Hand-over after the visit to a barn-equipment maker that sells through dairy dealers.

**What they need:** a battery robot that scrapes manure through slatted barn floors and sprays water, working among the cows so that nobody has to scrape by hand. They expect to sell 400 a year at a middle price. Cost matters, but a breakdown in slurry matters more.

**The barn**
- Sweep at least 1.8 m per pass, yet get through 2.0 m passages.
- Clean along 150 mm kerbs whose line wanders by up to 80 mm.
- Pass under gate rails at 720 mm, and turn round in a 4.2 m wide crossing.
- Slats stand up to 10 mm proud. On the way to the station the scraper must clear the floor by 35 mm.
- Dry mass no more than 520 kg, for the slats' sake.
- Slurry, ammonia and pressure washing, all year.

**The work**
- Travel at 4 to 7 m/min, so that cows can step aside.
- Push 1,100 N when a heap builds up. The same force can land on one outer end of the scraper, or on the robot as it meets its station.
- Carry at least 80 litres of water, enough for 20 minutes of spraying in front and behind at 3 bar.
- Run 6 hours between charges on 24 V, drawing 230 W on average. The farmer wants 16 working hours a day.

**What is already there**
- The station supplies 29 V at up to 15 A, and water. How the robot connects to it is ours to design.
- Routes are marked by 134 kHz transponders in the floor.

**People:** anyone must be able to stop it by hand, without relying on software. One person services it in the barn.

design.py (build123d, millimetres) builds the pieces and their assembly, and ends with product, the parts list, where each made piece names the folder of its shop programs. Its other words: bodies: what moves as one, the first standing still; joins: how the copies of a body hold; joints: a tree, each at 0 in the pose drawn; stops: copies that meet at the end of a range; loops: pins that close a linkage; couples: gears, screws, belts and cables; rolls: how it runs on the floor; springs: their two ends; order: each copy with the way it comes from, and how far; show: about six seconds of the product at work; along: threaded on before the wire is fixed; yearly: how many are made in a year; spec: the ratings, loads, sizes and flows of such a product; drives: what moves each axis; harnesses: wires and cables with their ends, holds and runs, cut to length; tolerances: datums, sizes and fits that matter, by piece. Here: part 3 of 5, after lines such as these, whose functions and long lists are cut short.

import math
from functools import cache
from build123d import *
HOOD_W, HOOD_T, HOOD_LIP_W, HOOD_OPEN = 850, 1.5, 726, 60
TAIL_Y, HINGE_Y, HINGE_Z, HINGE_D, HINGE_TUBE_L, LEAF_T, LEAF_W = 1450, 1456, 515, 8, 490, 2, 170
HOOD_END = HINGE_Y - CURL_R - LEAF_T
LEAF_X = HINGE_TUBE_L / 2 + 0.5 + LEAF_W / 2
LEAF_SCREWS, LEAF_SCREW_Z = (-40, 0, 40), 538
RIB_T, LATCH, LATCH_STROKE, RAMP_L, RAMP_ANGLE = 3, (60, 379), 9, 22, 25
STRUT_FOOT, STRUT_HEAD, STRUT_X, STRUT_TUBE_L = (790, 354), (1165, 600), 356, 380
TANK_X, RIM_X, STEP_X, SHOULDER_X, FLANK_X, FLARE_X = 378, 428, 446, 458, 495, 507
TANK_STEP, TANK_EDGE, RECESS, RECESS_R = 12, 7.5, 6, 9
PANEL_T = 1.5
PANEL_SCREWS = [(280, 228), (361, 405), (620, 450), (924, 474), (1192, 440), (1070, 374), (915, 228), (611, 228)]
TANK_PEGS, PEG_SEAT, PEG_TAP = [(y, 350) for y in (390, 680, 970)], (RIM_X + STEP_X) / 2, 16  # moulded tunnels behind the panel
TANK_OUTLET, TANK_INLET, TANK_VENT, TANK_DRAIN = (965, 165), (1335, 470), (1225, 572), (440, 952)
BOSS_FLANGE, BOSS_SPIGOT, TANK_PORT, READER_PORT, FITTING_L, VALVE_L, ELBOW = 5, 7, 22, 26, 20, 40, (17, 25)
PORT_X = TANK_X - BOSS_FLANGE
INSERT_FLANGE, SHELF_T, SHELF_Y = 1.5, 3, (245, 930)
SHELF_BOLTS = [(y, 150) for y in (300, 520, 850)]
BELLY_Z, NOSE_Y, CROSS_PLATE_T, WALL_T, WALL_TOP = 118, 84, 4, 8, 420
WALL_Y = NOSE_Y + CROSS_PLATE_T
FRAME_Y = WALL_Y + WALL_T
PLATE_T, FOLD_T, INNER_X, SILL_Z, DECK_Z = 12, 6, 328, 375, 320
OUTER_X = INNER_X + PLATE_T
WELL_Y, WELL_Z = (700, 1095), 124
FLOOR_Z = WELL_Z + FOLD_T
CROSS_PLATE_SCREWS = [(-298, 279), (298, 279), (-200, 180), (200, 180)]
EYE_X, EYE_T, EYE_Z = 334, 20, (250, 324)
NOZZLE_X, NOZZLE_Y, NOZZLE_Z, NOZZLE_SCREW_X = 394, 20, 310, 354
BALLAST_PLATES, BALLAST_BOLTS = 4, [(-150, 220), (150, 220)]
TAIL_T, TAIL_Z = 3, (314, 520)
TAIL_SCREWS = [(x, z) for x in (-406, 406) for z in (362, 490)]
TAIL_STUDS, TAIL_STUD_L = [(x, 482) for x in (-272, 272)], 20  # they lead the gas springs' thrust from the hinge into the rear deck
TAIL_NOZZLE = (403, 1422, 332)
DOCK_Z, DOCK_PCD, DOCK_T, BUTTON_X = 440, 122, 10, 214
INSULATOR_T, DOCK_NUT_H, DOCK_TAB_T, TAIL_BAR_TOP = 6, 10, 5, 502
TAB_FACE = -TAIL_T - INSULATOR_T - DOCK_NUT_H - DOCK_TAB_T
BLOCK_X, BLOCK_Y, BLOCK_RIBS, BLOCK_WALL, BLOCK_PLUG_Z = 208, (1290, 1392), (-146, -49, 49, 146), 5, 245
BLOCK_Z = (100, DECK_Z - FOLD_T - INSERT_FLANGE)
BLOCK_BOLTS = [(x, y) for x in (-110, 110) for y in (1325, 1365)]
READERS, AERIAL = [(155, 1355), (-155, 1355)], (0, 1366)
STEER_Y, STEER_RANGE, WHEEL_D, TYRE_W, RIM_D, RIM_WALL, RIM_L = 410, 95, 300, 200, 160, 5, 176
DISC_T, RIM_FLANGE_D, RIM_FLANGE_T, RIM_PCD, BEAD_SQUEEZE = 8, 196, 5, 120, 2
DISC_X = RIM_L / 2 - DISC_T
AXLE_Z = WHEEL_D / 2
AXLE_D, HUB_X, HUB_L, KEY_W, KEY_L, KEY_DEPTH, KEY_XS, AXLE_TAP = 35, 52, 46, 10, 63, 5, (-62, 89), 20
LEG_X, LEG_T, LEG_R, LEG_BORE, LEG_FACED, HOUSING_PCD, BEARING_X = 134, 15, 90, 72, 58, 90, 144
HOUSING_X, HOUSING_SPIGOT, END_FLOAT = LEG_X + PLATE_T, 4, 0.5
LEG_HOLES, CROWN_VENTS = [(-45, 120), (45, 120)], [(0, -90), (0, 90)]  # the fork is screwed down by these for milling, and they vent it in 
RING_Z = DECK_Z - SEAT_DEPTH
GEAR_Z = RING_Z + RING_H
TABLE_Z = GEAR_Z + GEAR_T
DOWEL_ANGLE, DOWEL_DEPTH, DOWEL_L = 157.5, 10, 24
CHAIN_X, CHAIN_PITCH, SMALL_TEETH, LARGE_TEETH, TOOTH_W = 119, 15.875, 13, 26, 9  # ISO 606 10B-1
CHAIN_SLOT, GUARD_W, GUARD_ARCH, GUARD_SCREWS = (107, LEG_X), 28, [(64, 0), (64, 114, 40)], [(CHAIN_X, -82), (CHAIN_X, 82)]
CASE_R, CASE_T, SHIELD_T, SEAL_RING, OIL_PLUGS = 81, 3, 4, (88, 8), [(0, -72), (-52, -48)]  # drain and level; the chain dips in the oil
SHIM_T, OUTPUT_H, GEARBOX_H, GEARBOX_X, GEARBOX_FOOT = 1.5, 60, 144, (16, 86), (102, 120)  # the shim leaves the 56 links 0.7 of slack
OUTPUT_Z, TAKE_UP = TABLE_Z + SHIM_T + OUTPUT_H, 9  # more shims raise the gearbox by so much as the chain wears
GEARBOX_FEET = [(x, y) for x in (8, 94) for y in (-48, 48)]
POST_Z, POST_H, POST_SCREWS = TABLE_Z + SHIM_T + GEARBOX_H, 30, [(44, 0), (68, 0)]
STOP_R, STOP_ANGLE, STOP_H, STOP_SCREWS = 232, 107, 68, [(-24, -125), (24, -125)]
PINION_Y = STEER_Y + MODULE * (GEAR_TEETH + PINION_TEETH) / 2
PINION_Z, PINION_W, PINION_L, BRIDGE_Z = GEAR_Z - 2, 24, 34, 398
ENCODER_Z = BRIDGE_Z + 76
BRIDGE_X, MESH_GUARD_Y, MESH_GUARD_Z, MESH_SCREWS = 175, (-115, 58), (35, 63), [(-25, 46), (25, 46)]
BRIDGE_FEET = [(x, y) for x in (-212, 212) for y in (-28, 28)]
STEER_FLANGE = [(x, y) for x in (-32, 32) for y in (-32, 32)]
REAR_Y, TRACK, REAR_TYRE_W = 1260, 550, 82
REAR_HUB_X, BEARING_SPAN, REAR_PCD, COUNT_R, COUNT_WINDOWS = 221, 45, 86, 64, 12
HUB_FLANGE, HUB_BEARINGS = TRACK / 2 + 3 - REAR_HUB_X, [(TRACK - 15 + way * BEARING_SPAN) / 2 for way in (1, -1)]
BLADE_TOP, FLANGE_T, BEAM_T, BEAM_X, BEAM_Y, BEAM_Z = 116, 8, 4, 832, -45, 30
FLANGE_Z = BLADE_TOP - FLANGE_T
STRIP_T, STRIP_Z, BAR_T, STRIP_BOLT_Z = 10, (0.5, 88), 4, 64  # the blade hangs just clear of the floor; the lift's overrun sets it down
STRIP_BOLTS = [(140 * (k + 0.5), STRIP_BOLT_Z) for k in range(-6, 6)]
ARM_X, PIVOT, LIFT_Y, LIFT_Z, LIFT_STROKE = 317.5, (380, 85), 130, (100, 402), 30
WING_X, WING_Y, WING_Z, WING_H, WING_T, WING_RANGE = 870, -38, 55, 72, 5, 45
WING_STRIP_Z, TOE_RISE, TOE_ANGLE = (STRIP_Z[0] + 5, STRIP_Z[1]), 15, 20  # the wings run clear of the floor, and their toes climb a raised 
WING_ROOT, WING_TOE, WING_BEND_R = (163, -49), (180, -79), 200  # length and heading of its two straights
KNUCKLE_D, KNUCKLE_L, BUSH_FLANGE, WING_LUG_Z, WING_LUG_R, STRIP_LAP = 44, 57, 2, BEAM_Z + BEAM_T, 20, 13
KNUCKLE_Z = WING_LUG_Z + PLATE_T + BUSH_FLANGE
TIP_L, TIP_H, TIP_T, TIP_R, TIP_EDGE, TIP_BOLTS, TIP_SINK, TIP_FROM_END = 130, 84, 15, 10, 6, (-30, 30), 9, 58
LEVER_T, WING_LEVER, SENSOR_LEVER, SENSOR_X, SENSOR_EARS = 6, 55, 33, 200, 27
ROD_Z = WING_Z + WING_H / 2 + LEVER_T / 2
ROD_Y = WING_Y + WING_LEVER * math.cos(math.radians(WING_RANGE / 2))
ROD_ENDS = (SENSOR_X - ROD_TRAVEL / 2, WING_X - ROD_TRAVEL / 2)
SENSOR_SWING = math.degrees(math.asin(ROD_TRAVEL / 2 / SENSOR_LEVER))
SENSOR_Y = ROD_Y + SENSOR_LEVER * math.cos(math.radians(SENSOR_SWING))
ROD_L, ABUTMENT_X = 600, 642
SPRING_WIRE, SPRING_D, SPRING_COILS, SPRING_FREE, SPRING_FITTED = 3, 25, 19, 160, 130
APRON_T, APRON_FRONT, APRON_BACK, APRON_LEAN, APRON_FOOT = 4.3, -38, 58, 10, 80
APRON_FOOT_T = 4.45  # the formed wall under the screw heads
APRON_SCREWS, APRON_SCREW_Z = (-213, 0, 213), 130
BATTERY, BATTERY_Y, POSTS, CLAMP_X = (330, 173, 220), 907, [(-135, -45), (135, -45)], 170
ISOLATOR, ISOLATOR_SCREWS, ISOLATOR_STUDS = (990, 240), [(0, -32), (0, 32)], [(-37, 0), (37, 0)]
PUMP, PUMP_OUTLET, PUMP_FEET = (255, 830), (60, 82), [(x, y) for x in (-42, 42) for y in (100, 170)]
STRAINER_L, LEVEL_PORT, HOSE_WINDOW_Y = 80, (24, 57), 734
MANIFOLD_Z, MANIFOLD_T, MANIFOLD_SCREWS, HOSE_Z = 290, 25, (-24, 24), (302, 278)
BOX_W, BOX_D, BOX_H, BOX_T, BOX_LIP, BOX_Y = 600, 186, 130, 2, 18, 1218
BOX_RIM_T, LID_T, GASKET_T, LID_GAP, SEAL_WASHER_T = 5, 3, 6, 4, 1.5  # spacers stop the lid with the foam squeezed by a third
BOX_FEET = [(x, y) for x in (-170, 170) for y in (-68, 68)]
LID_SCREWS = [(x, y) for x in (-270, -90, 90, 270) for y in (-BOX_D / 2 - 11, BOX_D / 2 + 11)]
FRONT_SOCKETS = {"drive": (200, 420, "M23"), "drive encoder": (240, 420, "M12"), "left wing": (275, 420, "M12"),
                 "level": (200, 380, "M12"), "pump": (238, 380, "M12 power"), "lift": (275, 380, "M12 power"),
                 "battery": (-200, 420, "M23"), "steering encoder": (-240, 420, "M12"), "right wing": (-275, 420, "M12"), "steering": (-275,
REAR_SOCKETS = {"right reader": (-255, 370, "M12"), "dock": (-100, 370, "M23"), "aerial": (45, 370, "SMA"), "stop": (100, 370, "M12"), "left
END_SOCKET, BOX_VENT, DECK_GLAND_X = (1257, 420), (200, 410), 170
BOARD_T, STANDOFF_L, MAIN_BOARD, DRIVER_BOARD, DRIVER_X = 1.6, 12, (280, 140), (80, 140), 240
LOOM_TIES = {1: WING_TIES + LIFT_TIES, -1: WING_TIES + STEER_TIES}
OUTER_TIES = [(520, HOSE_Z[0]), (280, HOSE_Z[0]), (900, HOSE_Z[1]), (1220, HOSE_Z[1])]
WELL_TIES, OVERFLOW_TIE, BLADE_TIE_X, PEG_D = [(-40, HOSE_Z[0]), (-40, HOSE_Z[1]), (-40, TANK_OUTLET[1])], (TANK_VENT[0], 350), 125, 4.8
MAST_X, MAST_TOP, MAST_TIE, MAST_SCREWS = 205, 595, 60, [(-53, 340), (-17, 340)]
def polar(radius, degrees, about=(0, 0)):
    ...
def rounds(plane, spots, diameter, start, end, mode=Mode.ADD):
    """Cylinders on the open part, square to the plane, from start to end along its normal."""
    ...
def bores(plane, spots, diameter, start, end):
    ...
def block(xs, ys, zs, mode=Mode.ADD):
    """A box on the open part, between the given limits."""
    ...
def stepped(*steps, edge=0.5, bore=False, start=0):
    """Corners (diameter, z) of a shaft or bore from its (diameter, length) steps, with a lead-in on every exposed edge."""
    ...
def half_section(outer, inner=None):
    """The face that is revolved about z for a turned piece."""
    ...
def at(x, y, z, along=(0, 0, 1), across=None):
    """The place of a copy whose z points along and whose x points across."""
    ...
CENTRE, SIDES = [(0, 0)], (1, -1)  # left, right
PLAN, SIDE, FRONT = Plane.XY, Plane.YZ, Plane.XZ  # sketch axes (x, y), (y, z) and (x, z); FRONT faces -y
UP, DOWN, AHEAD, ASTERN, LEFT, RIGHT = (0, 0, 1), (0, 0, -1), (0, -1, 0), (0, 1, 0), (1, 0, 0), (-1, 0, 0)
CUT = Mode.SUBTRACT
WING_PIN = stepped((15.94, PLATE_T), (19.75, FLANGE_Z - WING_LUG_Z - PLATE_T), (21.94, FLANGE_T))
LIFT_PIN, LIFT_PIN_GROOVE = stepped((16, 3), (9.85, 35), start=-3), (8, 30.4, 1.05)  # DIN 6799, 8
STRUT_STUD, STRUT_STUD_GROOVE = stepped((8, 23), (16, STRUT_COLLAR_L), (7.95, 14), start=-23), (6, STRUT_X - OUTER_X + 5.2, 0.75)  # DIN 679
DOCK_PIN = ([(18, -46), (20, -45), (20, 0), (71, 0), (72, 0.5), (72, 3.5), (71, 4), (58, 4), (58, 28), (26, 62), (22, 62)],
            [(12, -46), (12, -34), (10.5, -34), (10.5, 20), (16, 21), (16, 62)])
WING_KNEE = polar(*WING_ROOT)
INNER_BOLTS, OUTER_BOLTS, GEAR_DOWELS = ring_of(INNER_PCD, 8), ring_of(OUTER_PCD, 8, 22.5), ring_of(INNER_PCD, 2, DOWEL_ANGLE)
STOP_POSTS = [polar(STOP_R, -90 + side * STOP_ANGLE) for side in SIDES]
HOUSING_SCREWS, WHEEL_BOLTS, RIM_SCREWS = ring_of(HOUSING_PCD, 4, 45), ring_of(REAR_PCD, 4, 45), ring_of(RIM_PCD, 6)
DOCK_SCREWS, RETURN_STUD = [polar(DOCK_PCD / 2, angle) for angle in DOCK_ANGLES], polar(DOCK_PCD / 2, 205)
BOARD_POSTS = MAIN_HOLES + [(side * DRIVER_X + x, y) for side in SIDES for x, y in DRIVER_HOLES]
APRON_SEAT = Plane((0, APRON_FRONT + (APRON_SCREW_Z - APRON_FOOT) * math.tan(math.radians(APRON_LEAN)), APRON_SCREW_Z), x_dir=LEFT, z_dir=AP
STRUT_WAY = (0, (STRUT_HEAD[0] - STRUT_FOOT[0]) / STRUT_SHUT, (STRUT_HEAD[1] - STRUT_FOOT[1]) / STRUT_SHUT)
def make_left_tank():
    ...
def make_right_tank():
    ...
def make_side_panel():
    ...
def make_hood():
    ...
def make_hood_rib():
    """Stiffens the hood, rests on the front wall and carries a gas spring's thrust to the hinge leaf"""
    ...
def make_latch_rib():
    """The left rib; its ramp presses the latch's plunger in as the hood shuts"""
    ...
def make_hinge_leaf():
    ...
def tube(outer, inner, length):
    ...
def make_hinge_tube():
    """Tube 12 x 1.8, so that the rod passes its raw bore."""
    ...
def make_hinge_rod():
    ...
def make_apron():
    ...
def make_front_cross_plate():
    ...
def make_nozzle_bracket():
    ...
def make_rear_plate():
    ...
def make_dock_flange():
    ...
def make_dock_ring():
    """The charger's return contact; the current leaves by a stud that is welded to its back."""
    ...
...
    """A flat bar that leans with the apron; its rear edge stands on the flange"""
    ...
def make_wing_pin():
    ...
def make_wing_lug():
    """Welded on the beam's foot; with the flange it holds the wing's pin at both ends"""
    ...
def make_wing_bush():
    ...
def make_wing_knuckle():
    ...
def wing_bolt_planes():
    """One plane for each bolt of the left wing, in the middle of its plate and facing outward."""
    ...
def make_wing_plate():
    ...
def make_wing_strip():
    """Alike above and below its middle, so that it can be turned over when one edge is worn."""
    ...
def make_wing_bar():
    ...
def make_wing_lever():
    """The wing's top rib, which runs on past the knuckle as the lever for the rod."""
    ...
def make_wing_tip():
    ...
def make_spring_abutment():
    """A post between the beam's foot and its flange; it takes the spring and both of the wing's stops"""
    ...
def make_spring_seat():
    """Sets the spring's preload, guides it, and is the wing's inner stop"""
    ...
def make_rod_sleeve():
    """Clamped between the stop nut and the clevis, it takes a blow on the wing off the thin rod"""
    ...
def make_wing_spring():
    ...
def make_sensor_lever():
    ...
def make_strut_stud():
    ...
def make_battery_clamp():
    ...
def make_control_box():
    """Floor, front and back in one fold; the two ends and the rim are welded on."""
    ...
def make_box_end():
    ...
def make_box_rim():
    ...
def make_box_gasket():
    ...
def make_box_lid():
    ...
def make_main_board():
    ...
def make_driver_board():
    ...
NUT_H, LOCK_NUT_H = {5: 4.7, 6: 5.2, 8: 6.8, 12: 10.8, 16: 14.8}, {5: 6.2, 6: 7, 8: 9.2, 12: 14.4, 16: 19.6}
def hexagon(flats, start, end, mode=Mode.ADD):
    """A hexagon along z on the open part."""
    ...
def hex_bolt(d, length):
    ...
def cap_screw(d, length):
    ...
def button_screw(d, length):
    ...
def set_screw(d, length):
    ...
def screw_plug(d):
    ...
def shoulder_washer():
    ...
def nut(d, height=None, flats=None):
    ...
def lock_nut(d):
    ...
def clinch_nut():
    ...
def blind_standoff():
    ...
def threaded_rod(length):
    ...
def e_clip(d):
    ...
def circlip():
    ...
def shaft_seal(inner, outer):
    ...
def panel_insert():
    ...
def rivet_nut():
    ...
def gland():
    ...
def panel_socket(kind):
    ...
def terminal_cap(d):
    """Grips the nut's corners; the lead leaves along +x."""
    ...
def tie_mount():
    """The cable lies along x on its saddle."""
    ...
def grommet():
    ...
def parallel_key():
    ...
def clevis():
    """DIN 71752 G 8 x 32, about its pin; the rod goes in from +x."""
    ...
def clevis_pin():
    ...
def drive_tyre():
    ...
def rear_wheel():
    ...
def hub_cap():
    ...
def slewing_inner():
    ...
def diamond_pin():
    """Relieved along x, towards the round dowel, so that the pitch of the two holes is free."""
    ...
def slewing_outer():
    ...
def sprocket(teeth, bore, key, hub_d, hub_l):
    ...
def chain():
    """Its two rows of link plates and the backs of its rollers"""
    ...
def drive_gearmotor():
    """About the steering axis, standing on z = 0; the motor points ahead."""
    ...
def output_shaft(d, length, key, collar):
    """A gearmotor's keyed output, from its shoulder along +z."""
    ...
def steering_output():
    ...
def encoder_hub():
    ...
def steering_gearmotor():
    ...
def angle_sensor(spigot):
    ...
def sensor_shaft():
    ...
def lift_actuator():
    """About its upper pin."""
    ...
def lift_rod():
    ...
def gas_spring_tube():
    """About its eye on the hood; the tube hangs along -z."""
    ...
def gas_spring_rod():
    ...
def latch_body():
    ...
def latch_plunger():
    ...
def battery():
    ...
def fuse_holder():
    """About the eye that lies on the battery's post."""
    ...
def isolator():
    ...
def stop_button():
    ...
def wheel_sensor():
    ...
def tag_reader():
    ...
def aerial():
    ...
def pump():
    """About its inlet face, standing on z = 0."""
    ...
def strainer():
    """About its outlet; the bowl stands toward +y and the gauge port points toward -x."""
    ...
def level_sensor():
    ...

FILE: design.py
@cache
def hose_tee():
    with BuildPart() as tee:
        rounds(PLAN, CENTRE, 12, -9, 0)
        hexagon(17, 0, 6)
        rounds(PLAN, CENTRE, 15, 6, 30)
        rounds(SIDE, [(0, 30)], 20, -26, 26)
        bores(PLAN, CENTRE, 7, -9, 30)
        bores(SIDE, [(0, 30)], 7.5, -26, 26)
    return tee.part


def manifold():
    """About its back; the inlet points along +y and two outlets to each side."""
    outlets = [(14, z - MANIFOLD_Z) for z in HOSE_Z]
    with BuildPart() as body:
        block((-14, 14), (0, MANIFOLD_T), (-30, 30))
        rounds(SIDE, outlets, 15, -28, 28)
        rounds(FRONT, CENTRE, 18, -40, -MANIFOLD_T)
        bores(SIDE, outlets, 6, -28, 28)
        bores(PLAN, [(0, 14)], 8, -16, 16)
        bores(FRONT, CENTRE, 7, -40, -14)
        bores(FRONT, [(0, z) for z in MANIFOLD_SCREWS], 5.5, -MANIFOLD_T, 0)
    return body.part


@cache
def spin_boss(d, hole, flange):
    """About its outer face; the flange and spigot melt into the moulding."""
    with BuildPart() as boss:
        revolve(half_section(stepped((hole, BOSS_SPIGOT), (flange, BOSS_FLANGE), start=-BOSS_SPIGOT - BOSS_FLANGE)), Axis.Z)
        bores(PLAN, CENTRE, d, -BOSS_SPIGOT - BOSS_FLANGE, 0)
    return boss.part


@cache
def tank_fitting(length=FITTING_L):
    with BuildPart() as fitting:
        revolve(half_section([(16, -9), (16, 0), (20, 0), (20, length)]), Axis.Z)
        hexagon(22, 0, 7)
        bores(PLAN, CENTRE, 7.5, -9, length)
    return fitting.part


@cache
def elbow(hose, bore, grille=False):
    """The hose leaves along +x."""
    height, reach = ELBOW
    with BuildPart() as fitting:
        rounds(PLAN, CENTRE, 16, -9, height)
        hexagon(22, 0, 5)
        rounds(SIDE, [(0, height)], hose + 6, -10, reach)
        bores(PLAN, CENTRE, bore, -9, height)
        bores(SIDE, [(0, height)], bore + 0.5, -7, reach)
        if grille:
            block((reach - 2, reach), (-0.5, 0.5), (height - hose / 2, height + hose / 2))
    return fitting.part


@cache
def vent_plug():
    with BuildPart() as plug:
        revolve(half_section([(16, -9), (16, 0), (30, 0), (30, 5), (26, 7)]), Axis.Z)
        block((-2, 2), (-12, 12), (7, 12))
        bores(PLAN, CENTRE, 8, -9, 4)
        bores(SIDE, [(0, 3)], 3, -15, 15)
    return plug.part


@cache
def nozzle():
    """Sprays along +z."""
    with BuildPart() as body:
        revolve(half_section([(11, -24), (11, -12), (12, -12), (12, 0), (22, 0), (22, 14), (12, 16), (10, 22)]), Axis.Z)
        block((-15, 15), (-3, 3), (2, 13))
        bores(PLAN, CENTRE, 6, -24, 16)
        bores(PLAN, CENTRE, 1.5, 16, 22)
        block((-6, 6), (-0.8, 0.8), (20, 22), CUT)
    return body.part


# ================================================================ places
def steered(x, y, z, along=UP, across=None):
    return at(x, STEER_Y + y, z, along, across)


def axle(x, side=1, y=0, z=0):
    """On the drive axle, pointing outward, with the keyway up."""
    return steered(side * x, y, AXLE_Z + z, (side, 0, 0), UP)


def rear(side, x, way=1, y=0, z=0):
    return at(side * x, REAR_Y + y, AXLE_Z + z, (side * way, 0, 0))


def flank(side, x, spot, way=1):
    """At a (y, z) spot on one side, pointing outward, or inward with way -1."""
    return at(side * x, *spot, (side * way, 0, 0))


def wing(side, z):
    """The right wing is built from the left one's plates, turned over."""
    return Pos(side * WING_X, WING_Y, z) * Rot(0, 90 - 90 * side, 0)


def on_rod(side, x, way=1):
    return flank(side, x, (ROD_Y, ROD_Z), way)


def dock(y, along=ASTERN, u=0, v=0):
    return at(u, TAIL_Y + y, DOCK_Z + v, along, RIGHT if along == ASTERN else LEFT)


def socket_places(*kinds, depth=0):
    """Sockets on the outside of the control box; with a depth, their nuts inside."""
    return [at(*(Vector(spot) - Vector(out) * depth), tuple(Vector(out) * (-1 if depth else 1))) for kind in kinds for spot, out, its in BOX_SOCKETS.values() if its == kind]


BOARD_Z, LID_Z, BATTERY_TOP = DECK_Z + STANDOFF_L, DECK_Z + BOX_H, FLOOR_Z + BATTERY[2]
BATTERY_PLACES = [Pos(0, BATTERY_Y - side * (BATTERY[1] / 2 + 0.5), FLOOR_Z) * Rot(0, 0, 90 - 90 * side) for side in SIDES]
TERMINALS = [tuple((place * Pos(*post, BATTERY[2] + 5)).position) for place in BATTERY_PLACES for post in POSTS]  # front +, front -, rear +, rear -
TERMINAL_WAYS = (ASTERN, ASTERN, AHEAD, RIGHT)
POWER_STUDS = [(16 - INNER_X, ISOLATOR[0] + u, ISOLATOR[1]) for u, _ in ISOLATOR_STUDS]
BOX_SOCKETS = {use: ((x, BOX_Y + out[1] * BOX_D / 2, z), out, kind) for sockets, out in ((FRONT_SOCKETS, AHEAD), (REAR_SOCKETS, ASTERN)) for use, (x, z, kind) in sockets.items()}
BOX_SOCKETS |= {use: ((out[0] * BOX_W / 2, *END_SOCKET), out, "M12") for use, out in (("left wheel", LEFT), ("right wheel", RIGHT))}
LUG_T, WELL_FACE, LATCH_X = 1, WELL_Y[0] + FOLD_T, OUTER_X - RIB_T - 2 - PLATE_T
ROD_START, RETURN_FACE = (sum(ROD_ENDS) - ROD_L) / 2, -TAIL_T - 2 - NUT_H[5]
WING_INSIDE = -WING_T / 2 - STRIP_T - BAR_T

if __name__ == "__main__":
    bolt_places = [plane.location for plane in wing_bolt_planes()]
    tip_place = Plane((*polar(WING_TOE[0] - TIP_FROM_END, WING_TOE[1], WING_KNEE), 0), x_dir=(*polar(1, WING_TOE[1]), 0), z_dir=(*polar(1, WING_TOE[1] + 90), 0)).offset(WING_T / 2).location
    assembly = Compound(children=[
        *[Pos(s * (INNER_X + PLATE_T / 2), 0, 0) * make_side_plate() for s in SIDES],  # Side plate
        steered(0, 0, DECK_Z - PLATE_T) * make_steering_deck(),  # Steering deck-1
        Pos(0, FRAME_Y, 0) * make_front_wall(),  # Front wall-1
        Location() * make_battery_well(),  # Battery well-1
        Location() * make_rear_deck(),  # Rear deck-1
        Pos(0, TAIL_Y - TAIL_T, TAIL_BAR_TOP - FOLD_T) * make_tail_bar(),  # Tail bar-1
        *[Pos(s * EYE_X, WALL_Y, 0) * make_towing_eye() for s in SIDES],  # Towing eye
        Pos(LATCH_X, *LATCH) * make_latch_lug(),  # Latch lug-1
        *[Pos(s * 11, LIFT_Y, LIFT_Z[1]) * make_lift_lug() for s in SIDES],  # Lift lug
        *[flank(s, OUTER_X, spot) * make_tank_peg() for s in SIDES for spot in TANK_PEGS],  # Tank peg
        *[Pos(0, WELL_Y[0] - k * PLATE_T, BALLAST_BOLTS[0][1]) * make_ballast_plate() for k in range(BALLAST_PLATES)],  # Ballast plate
        *[at(x, WELL_Y[0] - BALLAST_PLATES * PLATE_T, z, AHEAD) * hex_bolt(12, 70) for x, z in BALLAST_BOLTS],  # Ballast bolt
        *[at(x, WELL_FACE, z, ASTERN) * lock_nut(12) for x, z in BALLAST_BOLTS],  # Ballast nut

        steered(0, 0, DECK_Z - PLATE_T) * make_fork_crown(),  # Fork crown-1
        steered(LEG_X, 0, AXLE_Z) * make_chain_leg(),  # Chain leg-1
        steered(-LEG_X, 0, AXLE_Z, UP, RIGHT) * make_fork_leg(),  # Fork leg-1
        steered(CHAIN_SLOT[0], 0, AXLE_Z) * make_chain_shield(),  # Chain shield-1
        steered(CHAIN_SLOT[0], 0, AXLE_Z) * make_chain_case(),  # Chain case-1
        axle(CHAIN_SLOT[0] - SEAL_RING[1]) * make_seal_ring(),  # Seal ring-1
        axle(CHAIN_SLOT[0] - SEAL_RING[1] + 0.5) * shaft_seal(55, LEG_BORE),  # Case seal-1
        *[steered(x, y, AXLE_Z + z, LEFT) * screw_plug(10) for x, spots in ((HOUSING_X, OIL_PLUGS), (LEG_X + LEG_T, LEG_HOLES)) for y, z in spots],  # Oil plug
        axle(0) * make_drive_axle(),  # Drive axle-1
        *[steered(x, 0, AXLE_Z + AXLE_D / 2 - KEY_DEPTH) * parallel_key() for x in KEY_XS],  # Axle key
        *[axle(HUB_X, s) * make_wheel_hub() for s in SIDES],  # Wheel hub
        *[axle(DISC_X, s) * make_wheel_disc() for s in SIDES],  # Wheel disc
        axle(-RIM_L / 2) * make_wheel_rim(),  # Wheel rim-1
        axle(0) * drive_tyre(),  # Drive tyre-1
        *[axle(RIM_L / 2, s) * make_rim_flange() for s in SIDES],  # Rim flange
        *[axle(RIM_L / 2 + RIM_FLANGE_T, s, y, z) * button_screw(8, 16) for s in SIDES for z, y in RIM_SCREWS],  # Rim screw
        axle(CHAIN_X) * sprocket(LARGE_TEETH, AXLE_D, KEY_W, 55, CHAIN_X - HUB_X - HUB_L),  # Wheel sprocket-1
        axle(CHAIN_X + TOOTH_W / 2) * make_axle_sleeve(),  # Axle sleeve-1
        *[axle(HOUSING_X, s) * make_bearing_housing() for s in SIDES],  # Bearing housing
        *[axle(BEARING_X, s) * tube(62, 40.3, 16) for s in SIDES],  # Axle bearing outer
        *[axle(BEARING_X, s) * tube(40.2, 30, 16) for s in SIDES],  # Axle bearing inner
        axle(0.5 + HOUSING_SPIGOT - HOUSING_X) * shaft_seal(40, LEG_BORE),  # Axle seal-1
        axle(BEARING_X + 16) * tube(38, 8.4, 3),  # Axle end washer-1
        axle(BEARING_X + 19) * hex_bolt(8, 20),  # Axle end screw-1
        *[axle(HOUSING_X + 8, s, y, z) * cap_screw(8, 20) for s in SIDES for y, z in HOUSING_SCREWS],  # Housing screw
        steered(0, 0, RING_Z) * slewing_inner(),  # Slewing ring inner-1
        steered(0, 0, RING_Z) * slewing_outer(),  # Slewing ring outer-1
        steered(*GEAR_DOWELS[0], GEAR_Z - DOWEL_DEPTH) * tube(5, 0, DOWEL_L),  # Gear dowel-1
        steered(*GEAR_DOWELS[1], GEAR_Z, UP, (*polar(1, DOWEL_ANGLE), 0)) * diamond_pin(),  # Diamond pin-1
        steered(0, 0, GEAR_Z) * make_steering_gear(),  # Steering gear-1
        *[steered(x, y, TABLE_Z) * cap_screw(10, 70) for x, y in INNER_BOLTS],  # Gear screw
        *[steered(x, y, GEAR_Z - 6) * cap_screw(10, 45) for x, y in OUTER_BOLTS],  # Ring screw
        steered(0, 0, TABLE_Z) * make_stop_arm(),  # Stop arm-1
        *[steered(x, y, TABLE_Z + PLATE_T) * cap_screw(10, 30) for x, y in STOP_SCREWS],  # Stop arm screw
        steered(0, 0, TABLE_Z) * make_motor_shim(),  # Motor shim-1
        steered(0, 0, TABLE_Z + SHIM_T) * drive_gearmotor(),  # Drive gearmotor-1
        steered(GEARBOX_FOOT[0] + 2, 0, OUTPUT_Z, LEFT, UP) * output_shaft(25, 19, 8, 42),  # Drive output-1
        *[steered(x, y, TABLE_Z + SHIM_T + 12) * cap_screw(8, 30) for x, y in GEARBOX_FEET],  # Gearmotor screw
        steered(0, 0, POST_Z) * make_cable_post(),  # Cable post-1
        *[steered(x, y, POST_Z + 3) * button_screw(6, 12) for x, y in POST_SCREWS],  # Post screw
        steered(CHAIN_X, 0, OUTPUT_Z, LEFT, UP) * sprocket(SMALL_TEETH, 25, 8, 47, CHAIN_X - GEARBOX_FOOT[0] - 2),  # Motor sprocket-1
        steered(CHAIN_X + TOOTH_W / 2, 0, OUTPUT_Z, LEFT) * tube(32, 8.4, 2),  # Sprocket washer-1
        steered(CHAIN_X + TOOTH_W / 2 + 2, 0, OUTPUT_Z, LEFT) * hex_bolt(8, 16),  # Sprocket screw-1
        steered(CHAIN_X, 0, AXLE_Z) * chain(),  # Chain-1
        steered(CHAIN_X, 0, TABLE_Z) * make_chain_guard(),  # Chain guard-1
        steered(CHAIN_X + GUARD_W / 2 + 1, 0, TABLE_Z) * make_guard_side(),  # Guard side-1
        steered(CHAIN_X - GUARD_W / 2 - 1, 0, TABLE_Z) * make_guard_back(),  # Guard back-1
        *[steered(x, y, TABLE_Z + 2) * button_screw(6, 12) for x, y in GUARD_SCREWS],  # Guard screw
        *[steered(x, y, DECK_Z) * make_stop_post() for x, y in STOP_POSTS],  # Stop post
        *[steered(x, y, DECK_Z) * make_stop_buffer() for x, y in STOP_POSTS],  # Stop buffer
        *[steered(x, y, DECK_Z + STOP_H) * hex_bolt(12, 80) for x, y in STOP_POSTS],  # Stop bolt

        Pos(0, PINION_Y, DECK_Z) * make_steering_bridge(),  # Steering bridge-1
        *[Pos(x, PINION_Y + y, DECK_Z + FOLD_T) * hex_bolt(8, 16) for x, y in BRIDGE_FEET],  # Bridge screw
        Pos(0, PINION_Y, BRIDGE_Z) * steering_gearmotor(),  # Steering gearmotor-1
        *[at(x, PINION_Y + y, BRIDGE_Z - FOLD_T, DOWN) * hex_bolt(8, 16) for x, y in STEER_FLANGE],  # Flange screw
        Pos(0, PINION_Y, DECK_Z) * make_mesh_guard(),  # Mesh guard-1
        *[flank(s, BRIDGE_X - FOLD_T - 2, (PINION_Y + y, DECK_Z + z), -1) * button_screw(6, 8) for s in SIDES for y, z in MESH_SCREWS],  # Mesh guard screw
        at(0, PINION_Y, PINION_Z + PINION_L, DOWN) * steering_output(),  # Steering output-1
        Pos(0, PINION_Y, PINION_Z) * make_steering_pinion(),  # Steering pinion-1
        at(0, PINION_Y, PINION_Z, DOWN) * tube(27, 8.4, 2),  # Pinion washer-1
        at(0, PINION_Y, PINION_Z - 2, DOWN) * hex_bolt(8, 16),  # Pinion screw-1
        Pos(0, PINION_Y, ENCODER_Z) * angle_sensor(3),  # Steering encoder-1
        Pos(0, PINION_Y, ENCODER_Z) * encoder_hub(),  # Encoder hub-1
        *[Pos(x, PINION_Y, ENCODER_Z + 5) * cap_screw(5, 12) for x in (-SENSOR_EARS, SENSOR_EARS)],  # Encoder screw
        Pos(MAST_X, WELL_FACE, 0) * make_cable_mast(),  # Cable mast-1
        *[at(MAST_X + x, WELL_FACE + 3, z, ASTERN) * button_screw(6, 10) for x, z in MAST_SCREWS],  # Mast screw

        *[rear(s, INNER_X) * make_rear_axle() for s in SIDES],  # Rear axle
        *[rear(s, REAR_HUB_X) * make_rear_hub() for s in SIDES],  # Rear hub
        *[rear(s, HUB_BEARINGS[0] + 24, -1) * shaft_seal(35, 47) for s in SIDES],  # Hub seal
        *[rear(s, x) * tube(52, 33.7, 15) for s in SIDES for x in HUB_BEARINGS],  # Hub bearing outer
        *[rear(s, x) * tube(33.6, 25, 15) for s in SIDES for x in HUB_BEARINGS],  # Hub bearing inner
        *[rear(s, HUB_BEARINGS[1] + 15) * make_hub_spacer() for s in SIDES],  # Hub spacer
        *[rear(s, HUB_BEARINGS[1] - 2) * circlip() for s in SIDES],  # Hub circlip
        *[rear(s, HUB_BEARINGS[1], -1) * tube(32, 17, 5) for s in SIDES],  # Hub washer
        *[rear(s, HUB_BEARINGS[1] - 5, -1) * lock_nut(16) for s in SIDES],  # Hub nut
        *[rear(s, REAR_HUB_X) * hub_cap() for s in SIDES],  # Hub cap
        *[rear(s, TRACK / 2) * rear_wheel() for s in SIDES],  # Rear wheel
        *[rear(s, REAR_HUB_X + HUB_FLANGE + 10) * make_counting_disc() for s in SIDES],  # Counting disc
        *[rear(s, TRACK / 2 - 3, -1, y, z) * cap_screw(8, 30) for s in SIDES for y, z in WHEEL_BOLTS],  # Wheel bolt
        *[rear(s, REAR_HUB_X + HUB_FLANGE + 13, 1, y, z) * lock_nut(8) for s in SIDES for y, z in WHEEL_BOLTS],  # Wheel nut
        *[rear(s, OUTER_X) * tube(30, 17, 3) for s in SIDES],  # Axle washer
        *[rear(s, OUTER_X + 3) * lock_nut(16) for s in SIDES],  # Axle nut
        *[rear(s, OUTER_X, z=COUNT_R) * wheel_sensor() for s in SIDES],  # Wheel sensor

        Pos(0, 0, FLANGE_Z) * make_blade_flange(),  # Blade flange-1
        Location() * make_blade_beam(),  # Blade beam-1

        *[Pos(s * ARM_X, 0, 0) * make_blade_arm() for s in SIDES],  # Blade arm
        Location() * make_lift_tongue(),  # Lift tongue-1
        APRON_SEAT.location * Pos(0, 0, -APRON_T - LEVER_T) * make_apron_rail(),  # Apron rail-1
        *[wing(s, WING_LUG_Z + PLATE_T / 2) * make_wing_lug() for s in SIDES],  # Wing lug
        *[Pos(s * WING_X, WING_Y, WING_LUG_Z) * make_wing_pin() for s in SIDES],  # Wing pin
        *[flank(s, ARM_X - PLATE_T / 2, PIVOT) * make_arm_bush() for s in SIDES],  # Arm bush
        *[flank(s, INNER_X, PIVOT) * make_arm_pin() for s in SIDES],  # Arm pin
        *[flank(s, OUTER_X, PIVOT) * tube(30, 17, 3) for s in SIDES],  # Arm washer
        *[flank(s, OUTER_X + 3, PIVOT) * lock_nut(16) for s in SIDES],  # Arm nut
        Pos(0, BEAM_Y, 0) * make_scraper_strip(),  # Scraper strip-1
        Pos(0, BEAM_Y - STRIP_T, STRIP_BOLT_Z) * make_clamp_bar(),  # Clamp bar-1
        *[at(x, BEAM_Y - STRIP_T - BAR_T, z, AHEAD) * hex_bolt(8, 30) for x, z in STRIP_BOLTS],  # Strip bolt
        *[at(x, BEAM_Y + BEAM_T, z, ASTERN) * lock_nut(8) for x, z in STRIP_BOLTS],  # Strip nut
        Location() * make_apron(),  # Apron-1
        *[APRON_SEAT.location * Pos(x, 0, APRON_FOOT_T - APRON_T) * button_screw(5, 10) for x in APRON_SCREWS],  # Apron screw
        Pos(0, LIFT_Y, LIFT_Z[1]) * lift_actuator(),  # Lift actuator-1
        Pos(0, LIFT_Y, LIFT_Z[0]) * make_float_block(),  # Float block-1
        Pos(0, LIFT_Y, LIFT_Z[1]) * lift_rod(),  # Lift rod-1
        *[at(-15, LIFT_Y, z, LEFT) * make_lift_pin() for z in LIFT_Z],  # Lift pin
        *[at(LIFT_PIN_GROOVE[1] - 15, LIFT_Y, z, LEFT, AHEAD) * e_clip(8) for z in LIFT_Z],  # Lift clip

        *[Pos(s * WING_X, WING_Y, KNUCKLE_Z) * make_wing_knuckle() for s in SIDES],  # Wing knuckle
        *[wing(s, ROD_Z) * make_wing_lever() for s in SIDES],  # Wing lever
        *[wing(s, WING_Z) * make_wing_plate() for s in SIDES],  # Wing plate
        *[at(s * WING_X, WING_Y, z, way) * make_wing_bush() for s in SIDES for z, way in ((KNUCKLE_Z + KNUCKLE_L, UP), (KNUCKLE_Z, DOWN))],  # Wing bush
        *[wing(s, sum(WING_STRIP_Z) / 2) * make_wing_strip() for s in SIDES],  # Wing strip
        *[wing(s, WING_Z) * make_wing_bar() for s in SIDES],  # Wing bar
        *[wing(s, WING_Z) * tip_place * make_wing_tip() for s in SIDES],  # Wing tip
        *[wing(s, WING_Z) * bolt_places[0] * Pos(0, 0, WING_T / 2) * button_screw(8, 30) for s in SIDES],  # Wing bolt
        *[wing(s, WING_Z) * place * Pos(0, 0, WING_T / 2 + TIP_T - TIP_SINK) * cap_screw(8, 35) for s in SIDES for place in bolt_places[1:]],  # Tip bolt
        *[wing(s, WING_Z) * place * at(0, 0, WING_INSIDE, DOWN) * lock_nut(8) for s in SIDES for place in bolt_places],  # Wing bar nut
        *[flank(s, WING_X + WING_PIN[1][0] / 2 + 12, (WING_Y, WING_LUG_Z + PLATE_T / 2)) * set_screw(6, 12) for s in SIDES],  # Wing pin screw
        *[on_rod(s, ROD_START, -1) * threaded_rod(ROD_L) for s in SIDES],  # Wing rod
        *[at(s * x, ROD_Y, ROD_Z, UP, (s * way, 0, 0)) * clevis() for s in SIDES for x, way in zip(ROD_ENDS, SIDES)],  # Clevis
        *[on_rod(s, x + 48 * way, way) * nut(8) for s in SIDES for x, way in zip(ROD_ENDS, SIDES)],  # Clevis nut
        *[Pos(s * x, ROD_Y, ROD_Z - LEVER_T / 2) * tube(10.08, 8.05, LEVER_T) for s in SIDES for x in ROD_ENDS],  # Lever bush
        *[Pos(s * x, ROD_Y, ROD_Z - 8) * clevis_pin() for s in SIDES for x in ROD_ENDS],  # Clevis pin
        *[at(s * x, ROD_Y, ROD_Z + 8.2, UP, AHEAD) * e_clip(6) for s in SIDES for x in ROD_ENDS],  # Clevis clip
        *[Pos(s * (ABUTMENT_X + PLATE_T / 2), ROD_Y, 0) * make_spring_abutment() for s in SIDES],  # Spring abutment
        *[on_rod(s, ABUTMENT_X + PLATE_T) * nut(8) for s in SIDES],  # Rod stop nut
        *[on_rod(s, ABUTMENT_X + PLATE_T + NUT_H[8]) * make_rod_sleeve() for s in SIDES],  # Rod sleeve
        *[on_rod(s, ABUTMENT_X - SPRING_FITTED) * make_wing_spring() for s in SIDES],  # Wing spring
        *[on_rod(s, ABUTMENT_X - SPRING_FITTED) * make_spring_seat() for s in SIDES],  # Spring seat
        *[on_rod(s, ABUTMENT_X - SPRING_FITTED - 8, -1) * nut(8) for s in SIDES],  # Seat nut
        *[Pos(s * SENSOR_X, SENSOR_Y, BLADE_TOP) * angle_sensor(FLANGE_T) for s in SIDES],  # Wing sensor
        *[Pos(s * SENSOR_X, SENSOR_Y, BLADE_TOP) * Rot(0, 0, -90 - s * SENSOR_SWING) * sensor_shaft() for s in SIDES],  # Wing sensor shaft
        *[Pos(s * SENSOR_X, SENSOR_Y, ROD_Z) * Rot(0, 0, -90 - s * SENSOR_SWING) * make_sensor_lever() for s in SIDES],  # Sensor lever
        *[at(s * SENSOR_X, SENSOR_Y, ROD_Z - LEVER_T / 2, DOWN) * lock_nut(6) for s in SIDES],  # Sensor nut
        *[Pos(s * SENSOR_X + x, SENSOR_Y, BLADE_TOP + 5) * cap_screw(5, 12) for s in SIDES for x in (-SENSOR_EARS, SENSOR_EARS)],  # Sensor screw
        *[Pos(s * BLADE_TIE_X, SENSOR_Y, BLADE_TOP) * tie_mount() for s in SIDES],  # Blade tie mount

        *[place * battery() for place in BATTERY_PLACES],  # Battery
        Pos(0, BATTERY_Y, BATTERY_TOP) * make_battery_clamp(),  # Battery clamp-1
        *[at(s * CLAMP_X, BATTERY_Y, WELL_Z - 14, DOWN) * threaded_rod(260) for s in SIDES],  # Clamp rod
        *[at(s * CLAMP_X, BATTERY_Y, z, way) * lock_nut(8) for z, way in ((WELL_Z, DOWN), (BATTERY_TOP + 3, UP)) for s in SIDES],  # Clamp nut
        *[Pos(x, y, z + LUG_T) * nut(8) for x, y, z in TERMINALS],  # Terminal nut
        *[at(x, y, z + LUG_T, UP, way) * terminal_cap(8) for (x, y, z), way in zip(TERMINALS, TERMINAL_WAYS)],  # Terminal cap
        at(*TERMINALS[0], UP, TERMINAL_WAYS[0]) * fuse_holder(),  # Main fuse-1
        flank(-1, INNER_X, ISOLATOR, -1) * isolator(),  # Isolator-1
        *[at(6 - INNER_X, ISOLATOR[0] + u, ISOLATOR[1] + v, LEFT) * cap_screw(5, 12) for u, v in ISOLATOR_SCREWS],  # Switchgear screw
        *[at(x + LUG_T, y, z, LEFT) * nut(6) for x, y, z in POWER_STUDS],  # Stud nut
        *[at(x + LUG_T, y, z, LEFT, UP) * terminal_cap(6) for x, y, z in POWER_STUDS],  # Stud cap
        Pos(0, BOX_Y, DECK_Z) * make_control_box(),  # Control box-1
        *[Pos(s * (BOX_W - BOX_T) / 2, BOX_Y, DECK_Z) * make_box_end() for s in SIDES],  # Box end
        Pos(0, BOX_Y, LID_Z - BOX_RIM_T) * make_box_rim(),  # Box rim-1
        *[Pos(x, BOX_Y + y, DECK_Z) * blind_standoff() for x, y in BOARD_POSTS],  # Standoff
        *[Pos(x, BOX_Y + y, DECK_Z + BOX_T) * tube(14, 6.2, SEAL_WASHER_T) for x, y in BOX_FEET],  # Box washer
        *[Pos(x, BOX_Y + y, DECK_Z + BOX_T + SEAL_WASHER_T) * button_screw(6, 10) for x, y in BOX_FEET],  # Box screw
        Pos(0, BOX_Y, BOARD_Z) * make_main_board(),  # Main board-1
        *[Pos(s * DRIVER_X, BOX_Y, BOARD_Z) * make_driver_board() for s in SIDES],  # Driver board
        *[Pos(x, BOX_Y + y, BOARD_Z + BOARD_T) * button_screw(3, 6) for x, y in BOARD_POSTS],  # Board screw
        *[place * panel_socket("M23") for place in socket_places("M23")],  # Power socket
        *[place * panel_socket("M12 power") for place in socket_places("M12 power")],  # Motor socket
        *[place * panel_socket("M12") for place in socket_places("M12")],  # Signal socket
        *[place * panel_socket("SMA") for place in socket_places("SMA")],  # Aerial socket
        *[place * nut(25, 4, 30) for place in socket_places("M23", depth=BOX_T)],  # Large socket nut
        *[place * nut(16, 4, 21) for place in socket_places("M12 power", "M12", depth=BOX_T)],  # Small socket nut
        *[place * nut(6.35, 2, 9) for place in socket_places("SMA", depth=BOX_T)],  # Aerial nut
        at(BOX_VENT[0], BOX_Y + BOX_D / 2, BOX_VENT[1], ASTERN) * vent_plug(),  # Box vent-1
        at(BOX_VENT[0], BOX_Y + BOX_D / 2 - BOX_T, BOX_VENT[1], AHEAD) * nut(16, 4, 21),  # Vent nut-1
        Pos(0, BOX_Y, LID_Z) * make_box_gasket(),  # Box gasket-1
        *[Pos(x, BOX_Y + y, LID_Z) * tube(8, 5.3, LID_GAP) for x, y in LID_SCREWS],  # Lid spacer
        Pos(0, BOX_Y, LID_Z + LID_GAP) * make_box_lid(),  # Box lid-1
        *[Pos(x, BOX_Y + y, LID_Z + LID_GAP + LID_T) * button_screw(5, 12) for x, y in LID_SCREWS],  # Lid screw
        *[Pos(s * DECK_GLAND_X, LIFT_Y, DECK_Z) * gland() for s in SIDES],  # Deck gland
        *[flank(s, INNER_X, spot, -1) * tie_mount() for s in SIDES for spot in LOOM_TIES[s]],  # Loom tie mount
        *[flank(s, OUTER_X, spot) * tie_mount() for s in SIDES for spot in OUTER_TIES],  # Hose tie mount
        *[at(s * OUTER_X, *OVERFLOW_TIE, (s, 0, 0), UP) * tie_mount() for s in SIDES],  # Overflow tie mount
        *[at(x, WELL_FACE, z, ASTERN) * tie_mount() for x, z in WELL_TIES],  # Well tie mount

        Location() * make_rear_block(),  # Rear block-1
        *[Pos(x, y, BLOCK_Z[1]) * rivet_nut() for x, y in BLOCK_BOLTS],  # Block insert
        *[Pos(x, y, DECK_Z) * hex_bolt(8, 16) for x, y in BLOCK_BOLTS],  # Block screw
        *[Pos(x, y, DECK_Z) * grommet() for x, y in READERS],  # Deck grommet
        Pos(*AERIAL, DECK_Z) * aerial(),  # Aerial-1
        at(0, BLOCK_Y[1], BLOCK_PLUG_Z, ASTERN) * vent_plug(),  # Block vent-1
        *[at(x, y, BLOCK_Z[0] - BOSS_FLANGE, DOWN) * spin_boss(20, READER_PORT, 48) for x, y in READERS],  # Reader boss
        *[at(x, y, BLOCK_Z[0] - BOSS_FLANGE, DOWN) * tag_reader() for x, y in READERS],  # Tag reader
        Pos(0, TAIL_Y, 0) * make_rear_plate(),  # Rear plate-1
        *[at(x, TAIL_Y, z, ASTERN) * button_screw(6, 10) for x, z in TAIL_SCREWS],  # Rear plate screw
        *[at(x, TAIL_Y - TAIL_T, z, AHEAD) * tube(8, 0, TAIL_STUD_L) for x, z in TAIL_STUDS],  # Tail stud
        *[at(x, TAIL_Y - TAIL_T - FOLD_T, z, AHEAD) * lock_nut(8) for x, z in TAIL_STUDS],  # Tail nut
        dock(DOCK_T, AHEAD) * make_dock_flange(),  # Dock flange-1
        dock(DOCK_T + 3, AHEAD) * make_dock_ring(),  # Dock ring-1
        dock(DOCK_T, AHEAD, *RETURN_STUD) * tube(5, 0, 30),  # Return stud-1
        *[dock(DOCK_T + 3, ASTERN, u, v) * button_screw(5, 25) for u, v in DOCK_SCREWS],  # Dock screw
        *[dock(-TAIL_T, AHEAD, u, v) * shoulder_washer() for u, v in DOCK_SCREWS + [RETURN_STUD]],  # Dock washer
        *[dock(-TAIL_T - 2, AHEAD, u, v) * nut(5) for u, v in DOCK_SCREWS + [RETURN_STUD]],  # Dock nut
        dock(RETURN_FACE - LUG_T, AHEAD, *RETURN_STUD) * lock_nut(5),  # Return nut-1
        dock(DOCK_T) * make_dock_pin(),  # Dock pin-1
        dock(DOCK_T + 21) * tube(16.08, 12, 20),  # Dock screen-1
        dock(-TAIL_T, AHEAD) * make_dock_insulator(),  # Dock insulator-1
        dock(TAB_FACE + DOCK_TAB_T, AHEAD) * make_dock_tab(),  # Dock tab-1
        *[dock(y, AHEAD) * nut(20, DOCK_NUT_H) for y in (-TAIL_T - INSULATOR_T, TAB_FACE)],  # Dock pin nut
        dock(TAB_FACE - LUG_T, AHEAD, 0, -40) * button_screw(5, 6),  # Tab screw-1
        dock(0, ASTERN, BUTTON_X) * stop_button(),  # Stop button-1
        dock(-TAIL_T, AHEAD, BUTTON_X) * nut(22, 4, 26),  # Button nut-1

        Pos(*PUMP, FLOOR_Z) * pump(),  # Pump-1
        *[Pos(PUMP[0] + x, PUMP[1] + y, FLOOR_Z + 6) * cap_screw(5, 12) for x, y in PUMP_FEET],  # Pump screw
        at(*PUMP, TANK_OUTLET[1], AHEAD) * strainer(),  # Strainer-1
        at(PUMP[0] - LEVEL_PORT[0], PUMP[1] - LEVEL_PORT[1], TANK_OUTLET[1], RIGHT) * level_sensor(),  # Level sensor-1
        at(PUMP[0], PUMP[1] - STRAINER_L, TANK_OUTLET[1], AHEAD) * hose_tee(),  # Hose tee-1
        Pos(PUMP[0], PUMP[1] + PUMP_OUTLET[0], FLOOR_Z + PUMP_OUTLET[1]) * tank_fitting(),  # Pump hose fitting-1
        dock(DOCK_T + DOCK_PIN[0][0][1], AHEAD) * hose_tee(),  # Hose tee-2
        Pos(PUMP[0], WELL_FACE, MANIFOLD_Z) * manifold(),  # Manifold-1
        *[at(PUMP[0], WELL_FACE + MANIFOLD_T, MANIFOLD_Z + z, ASTERN) * button_screw(5, 30) for z in MANIFOLD_SCREWS],  # Manifold screw
        Pos(0, WALL_Y, 0) * make_front_cross_plate(),  # Front cross plate-1
        *[at(x, NOSE_Y, z, AHEAD) * button_screw(6, 12) for x, z in CROSS_PLATE_SCREWS],  # Cross plate screw
        *[Pos(s * NOZZLE_X, NOZZLE_Y, NOZZLE_Z) * Rot(0, 90 - 90 * s, 0) * make_nozzle_bracket() for s in SIDES],  # Nozzle bracket
        *[at(s * NOZZLE_SCREW_X, WALL_Y - 2, NOZZLE_Z + z, AHEAD) * button_screw(5, 10) for s in SIDES for z in (-7, 7)],  # Bracket screw
        *[at(s * NOZZLE_X, NOZZLE_Y, NOZZLE_Z, AHEAD) * nozzle() for s in SIDES],  # Nozzle
        *[at(s * TAIL_NOZZLE[0], *TAIL_NOZZLE[1:], DOWN) * nozzle() for s in SIDES],  # Nozzle
        *[at(s * NOZZLE_X, NOZZLE_Y + 2, NOZZLE_Z, ASTERN) * nut(12, 4, 17) for s in SIDES],  # Nozzle nut
        *[at(s * TAIL_NOZZLE[0], TAIL_NOZZLE[1], TAIL_NOZZLE[2] + TAIL_T) * nut(12, 4, 17) for s in SIDES],  # Nozzle nut

        Location() * make_left_shelf(),  # Left shelf-1
        Location() * make_right_shelf(),  # Right shelf-1
        *[flank(s, OUTER_X + SHELF_T, spot) * hex_bolt(8, 16) for s in SIDES for spot in SHELF_BOLTS],  # Shelf screw
        Location() * make_left_tank(),  # Left tank-1
        Location() * make_right_tank(),  # Right tank-1
        *[flank(s, PEG_SEAT, spot) * make_tank_washer() for s in SIDES for spot in TANK_PEGS],  # Tank washer
        *[flank(s, PEG_SEAT + 4, spot) * hex_bolt(8, 16) for s in SIDES for spot in TANK_PEGS],  # Tank bolt
        *[flank(s, PORT_X, spot, -1) * spin_boss(16, TANK_PORT, 32) for s in SIDES for spot in (TANK_OUTLET, TANK_INLET, TANK_VENT)],  # Tank boss
        *[at(s * TANK_DRAIN[0], TANK_DRAIN[1], BELLY_Z - BOSS_FLANGE, DOWN) * spin_boss(16, TANK_PORT, 32) for s in SIDES],  # Drain boss
        *[at(s * TANK_DRAIN[0], TANK_DRAIN[1], BELLY_Z - BOSS_FLANGE, DOWN) * screw_plug(16) for s in SIDES],  # Drain plug
        *[at(s * PORT_X, *TANK_OUTLET, (-s, 0, 0), AHEAD) * elbow(12, 7) for s in SIDES],  # Tank fitting
        *[flank(s, PORT_X, TANK_INLET, -1) * tank_fitting(VALVE_L) for s in SIDES],  # Filling valve
        *[at(s * PORT_X, *TANK_VENT, (-s, 0, 0), DOWN) * elbow(16, 11.5, True) for s in SIDES],  # Tank vent
        *[flank(s, FLANK_X - RECESS, spot) * panel_insert() for s in SIDES for spot in PANEL_SCREWS],  # Panel insert
        *[Pos(s * (FLANK_X - RECESS + PANEL_T / 2), 0, 0) * make_side_panel() for s in SIDES],  # Side panel
        *[flank(s, FLANK_X - RECESS + PANEL_T, spot) * button_screw(5, 8) for s in SIDES for spot in PANEL_SCREWS],  # Panel screw

        Location() * make_hood(),  # Hood-1
        Pos(OUTER_X - RIB_T / 2, 0, 0) * make_latch_rib(),  # Latch rib-1
        Pos(RIB_T / 2 - OUTER_X, 0, 0) * make_hood_rib(),  # Hood rib-1
        at(-HINGE_TUBE_L / 2, HINGE_Y, HINGE_Z, LEFT) * make_hinge_tube(),  # Hinge tube-1
        at(-LEAF_X - LEAF_W / 2, HINGE_Y, HINGE_Z, LEFT) * make_hinge_rod(),  # Hinge rod-1
        *[Pos(s * LEAF_X, HINGE_Y, HINGE_Z) * make_hinge_leaf() for s in SIDES],  # Hinge leaf
        *[at(s * LEAF_X + x, HOOD_END + LEAF_T, LEAF_SCREW_Z, ASTERN) * button_screw(5, 10) for s in SIDES for x in LEAF_SCREWS],  # Leaf screw
        *[at(s * LEAF_X + x, HOOD_END - HOOD_T, LEAF_SCREW_Z, AHEAD) * clinch_nut() for s in SIDES for x in LEAF_SCREWS],  # Leaf nut
        *[flank(s, OUTER_X, spot) * make_strut_stud() for spot in (STRUT_FOOT, STRUT_HEAD) for s in SIDES],  # Strut stud
        *[flank(s, OUTER_X - t, spot, -1) * lock_nut(8) for spot, t in ((STRUT_FOOT, PLATE_T), (STRUT_HEAD, RIB_T)) for s in SIDES],  # Strut nut
        *[at(s * (OUTER_X + STRUT_STUD_GROOVE[1]), *spot, (s, 0, 0), UP) * e_clip(6) for spot in (STRUT_FOOT, STRUT_HEAD) for s in SIDES],  # Strut clip
        *[at(s * STRUT_X, *STRUT_HEAD, STRUT_WAY) * gas_spring_tube() for s in SIDES],  # Gas strut tube
        *[at(s * STRUT_X, *STRUT_FOOT, STRUT_WAY) * gas_spring_rod() for s in SIDES],  # Gas strut rod
        at(LATCH_X, *LATCH, LEFT) * latch_body(),  # Latch body-1
        at(LATCH_X, *LATCH, LEFT) * latch_plunger(),  # Latch plunger-1
    ])


# ================================================================ parts list
pieces, counts = {}, {}
STEEL, STAINLESS, ACETAL = "mild steel S235", "stainless steel 304", "acetal (POM)"
GREEN, BLUE, BLACK = "#3d8571 plastic", "#1a86d0 plastic", "black plastic"


def made(material, finish, names, **words):
    for name, count in names.items():
        pieces[name], counts[name] = {"folder": name.lower().replace(" ", "_"), "material": material, "finish": finish, **words}, count


def bought(what, names, finish="stainless steel", material=STAINLESS, **words):
    for name, count in names.items():
        pieces[name], counts[name] = {"bought": what, "finish": finish, "material": material, **words}, count


def thread(d, pitch, start, end, male=False, spots=CENTRE):
    return [{"male": male, "d": d, "pitch": pitch, "from": [x, y, start], "to": [x, y, end]} for x, y in spots]


def each(*names):
    return [f"{name}-{k + 1}" for name in names for k in range(counts[name])]


def half(side, *names):
    """The copies on the left (1) or the right (-1)."""
    return [f"{name}-{k + 1 + (side < 0) * counts[name] // 2}" for name in names for k in range(counts[name] // 2)]


made(STEEL, "zinc steel", {"Side plate": 2, "Steering deck": 1, "Front wall": 1, "Battery well": 1, "Rear deck": 1, "Tail bar": 1, "Towing eye": 2, "Latch lug": 1, "Lift lug": 2, "Ballast plate": BALLAST_PLATES,
                           "Tank peg": 2 * len(TANK_PEGS), "Fork crown": 1, "Fork leg": 1, "Chain leg": 1, "Chain shield": 1, "Chain case": 1, "Seal ring": 1,
                           "Wheel hub": 2, "Wheel disc": 2, "Wheel rim": 1, "Rim flange": 2, "Stop arm": 1, "Steering bridge": 1})
made("alloy steel 42CrMo4", "zinc steel", {"Steering gear": 1, "Steering pinion": 1})
made(STAINLESS, "stainless steel", {
    "Axle sleeve": 1, "Bearing housing": 2, "Motor shim": 1, "Chain guard": 1, "Guard side": 1, "Guard back": 1, "Mesh guard": 1, "Stop post": 2, "Cable post": 1, "Cable mast": 1, "Hub spacer": 2,
    "Rear axle": 2, "Rear hub": 2, "Blade flange": 1, "Blade beam": 1, "Blade arm": 2, "Lift tongue": 1, "Apron rail": 1, "Wing lug": 2, "Wing pin": 2, "Arm pin": 2, "Clamp bar": 1, "Lift pin": 2,
    "Wing knuckle": 2, "Wing lever": 2, "Wing plate": 2, "Wing bar": 2, "Rod sleeve": 2, "Spring abutment": 2, "Spring seat": 2, "Wing spring": 2, "Sensor lever": 2,
    "Battery clamp": 1, "Control box": 1, "Box end": 2, "Box rim": 1, "Box lid": 1, "Rear plate": 1, "Dock ring": 1, "Dock pin": 1, "Dock tab": 1, "Front cross plate": 1, "Nozzle bracket": 2,
    "Left shelf": 1, "Right shelf": 1, "Tank washer": 2 * len(TANK_PEGS), "Side panel": 2, "Hood": 1, "Hood rib": 1, "Latch rib": 1, "Hinge tube": 1, "Hinge rod": 1, "Hinge leaf": 2, "Strut stud": 4})
made("stainless steel 420", "stainless steel", {"Drive axle": 1})  # bar bought quenched and tempered
made("stainless steel 430", "stainless steel", {"Counting disc": 2})
made("HDPE", GREEN, {"Left tank": 1, "Right tank": 1})
made("HDPE", "#33373c plastic", {"Apron": 1, "Rear block": 1})
made(ACETAL, "white plastic", {"Arm bush": 2, "Wing bush": 4, "Float block": 1, "Dock flange": 1, "Dock insulator": 1})
made("PA6", "#d8d4c4 plastic", {"Wing tip": 2})
made("rubber NR", "black rubber", {"Scraper strip": 1, "Wing strip": 2, "Stop buffer": 2})
made("foam", "black rubber", {"Box gasket": 1})  # closed-cell EPDM
made("FR4", "green", {"Main board": 1, "Driver board": 2})
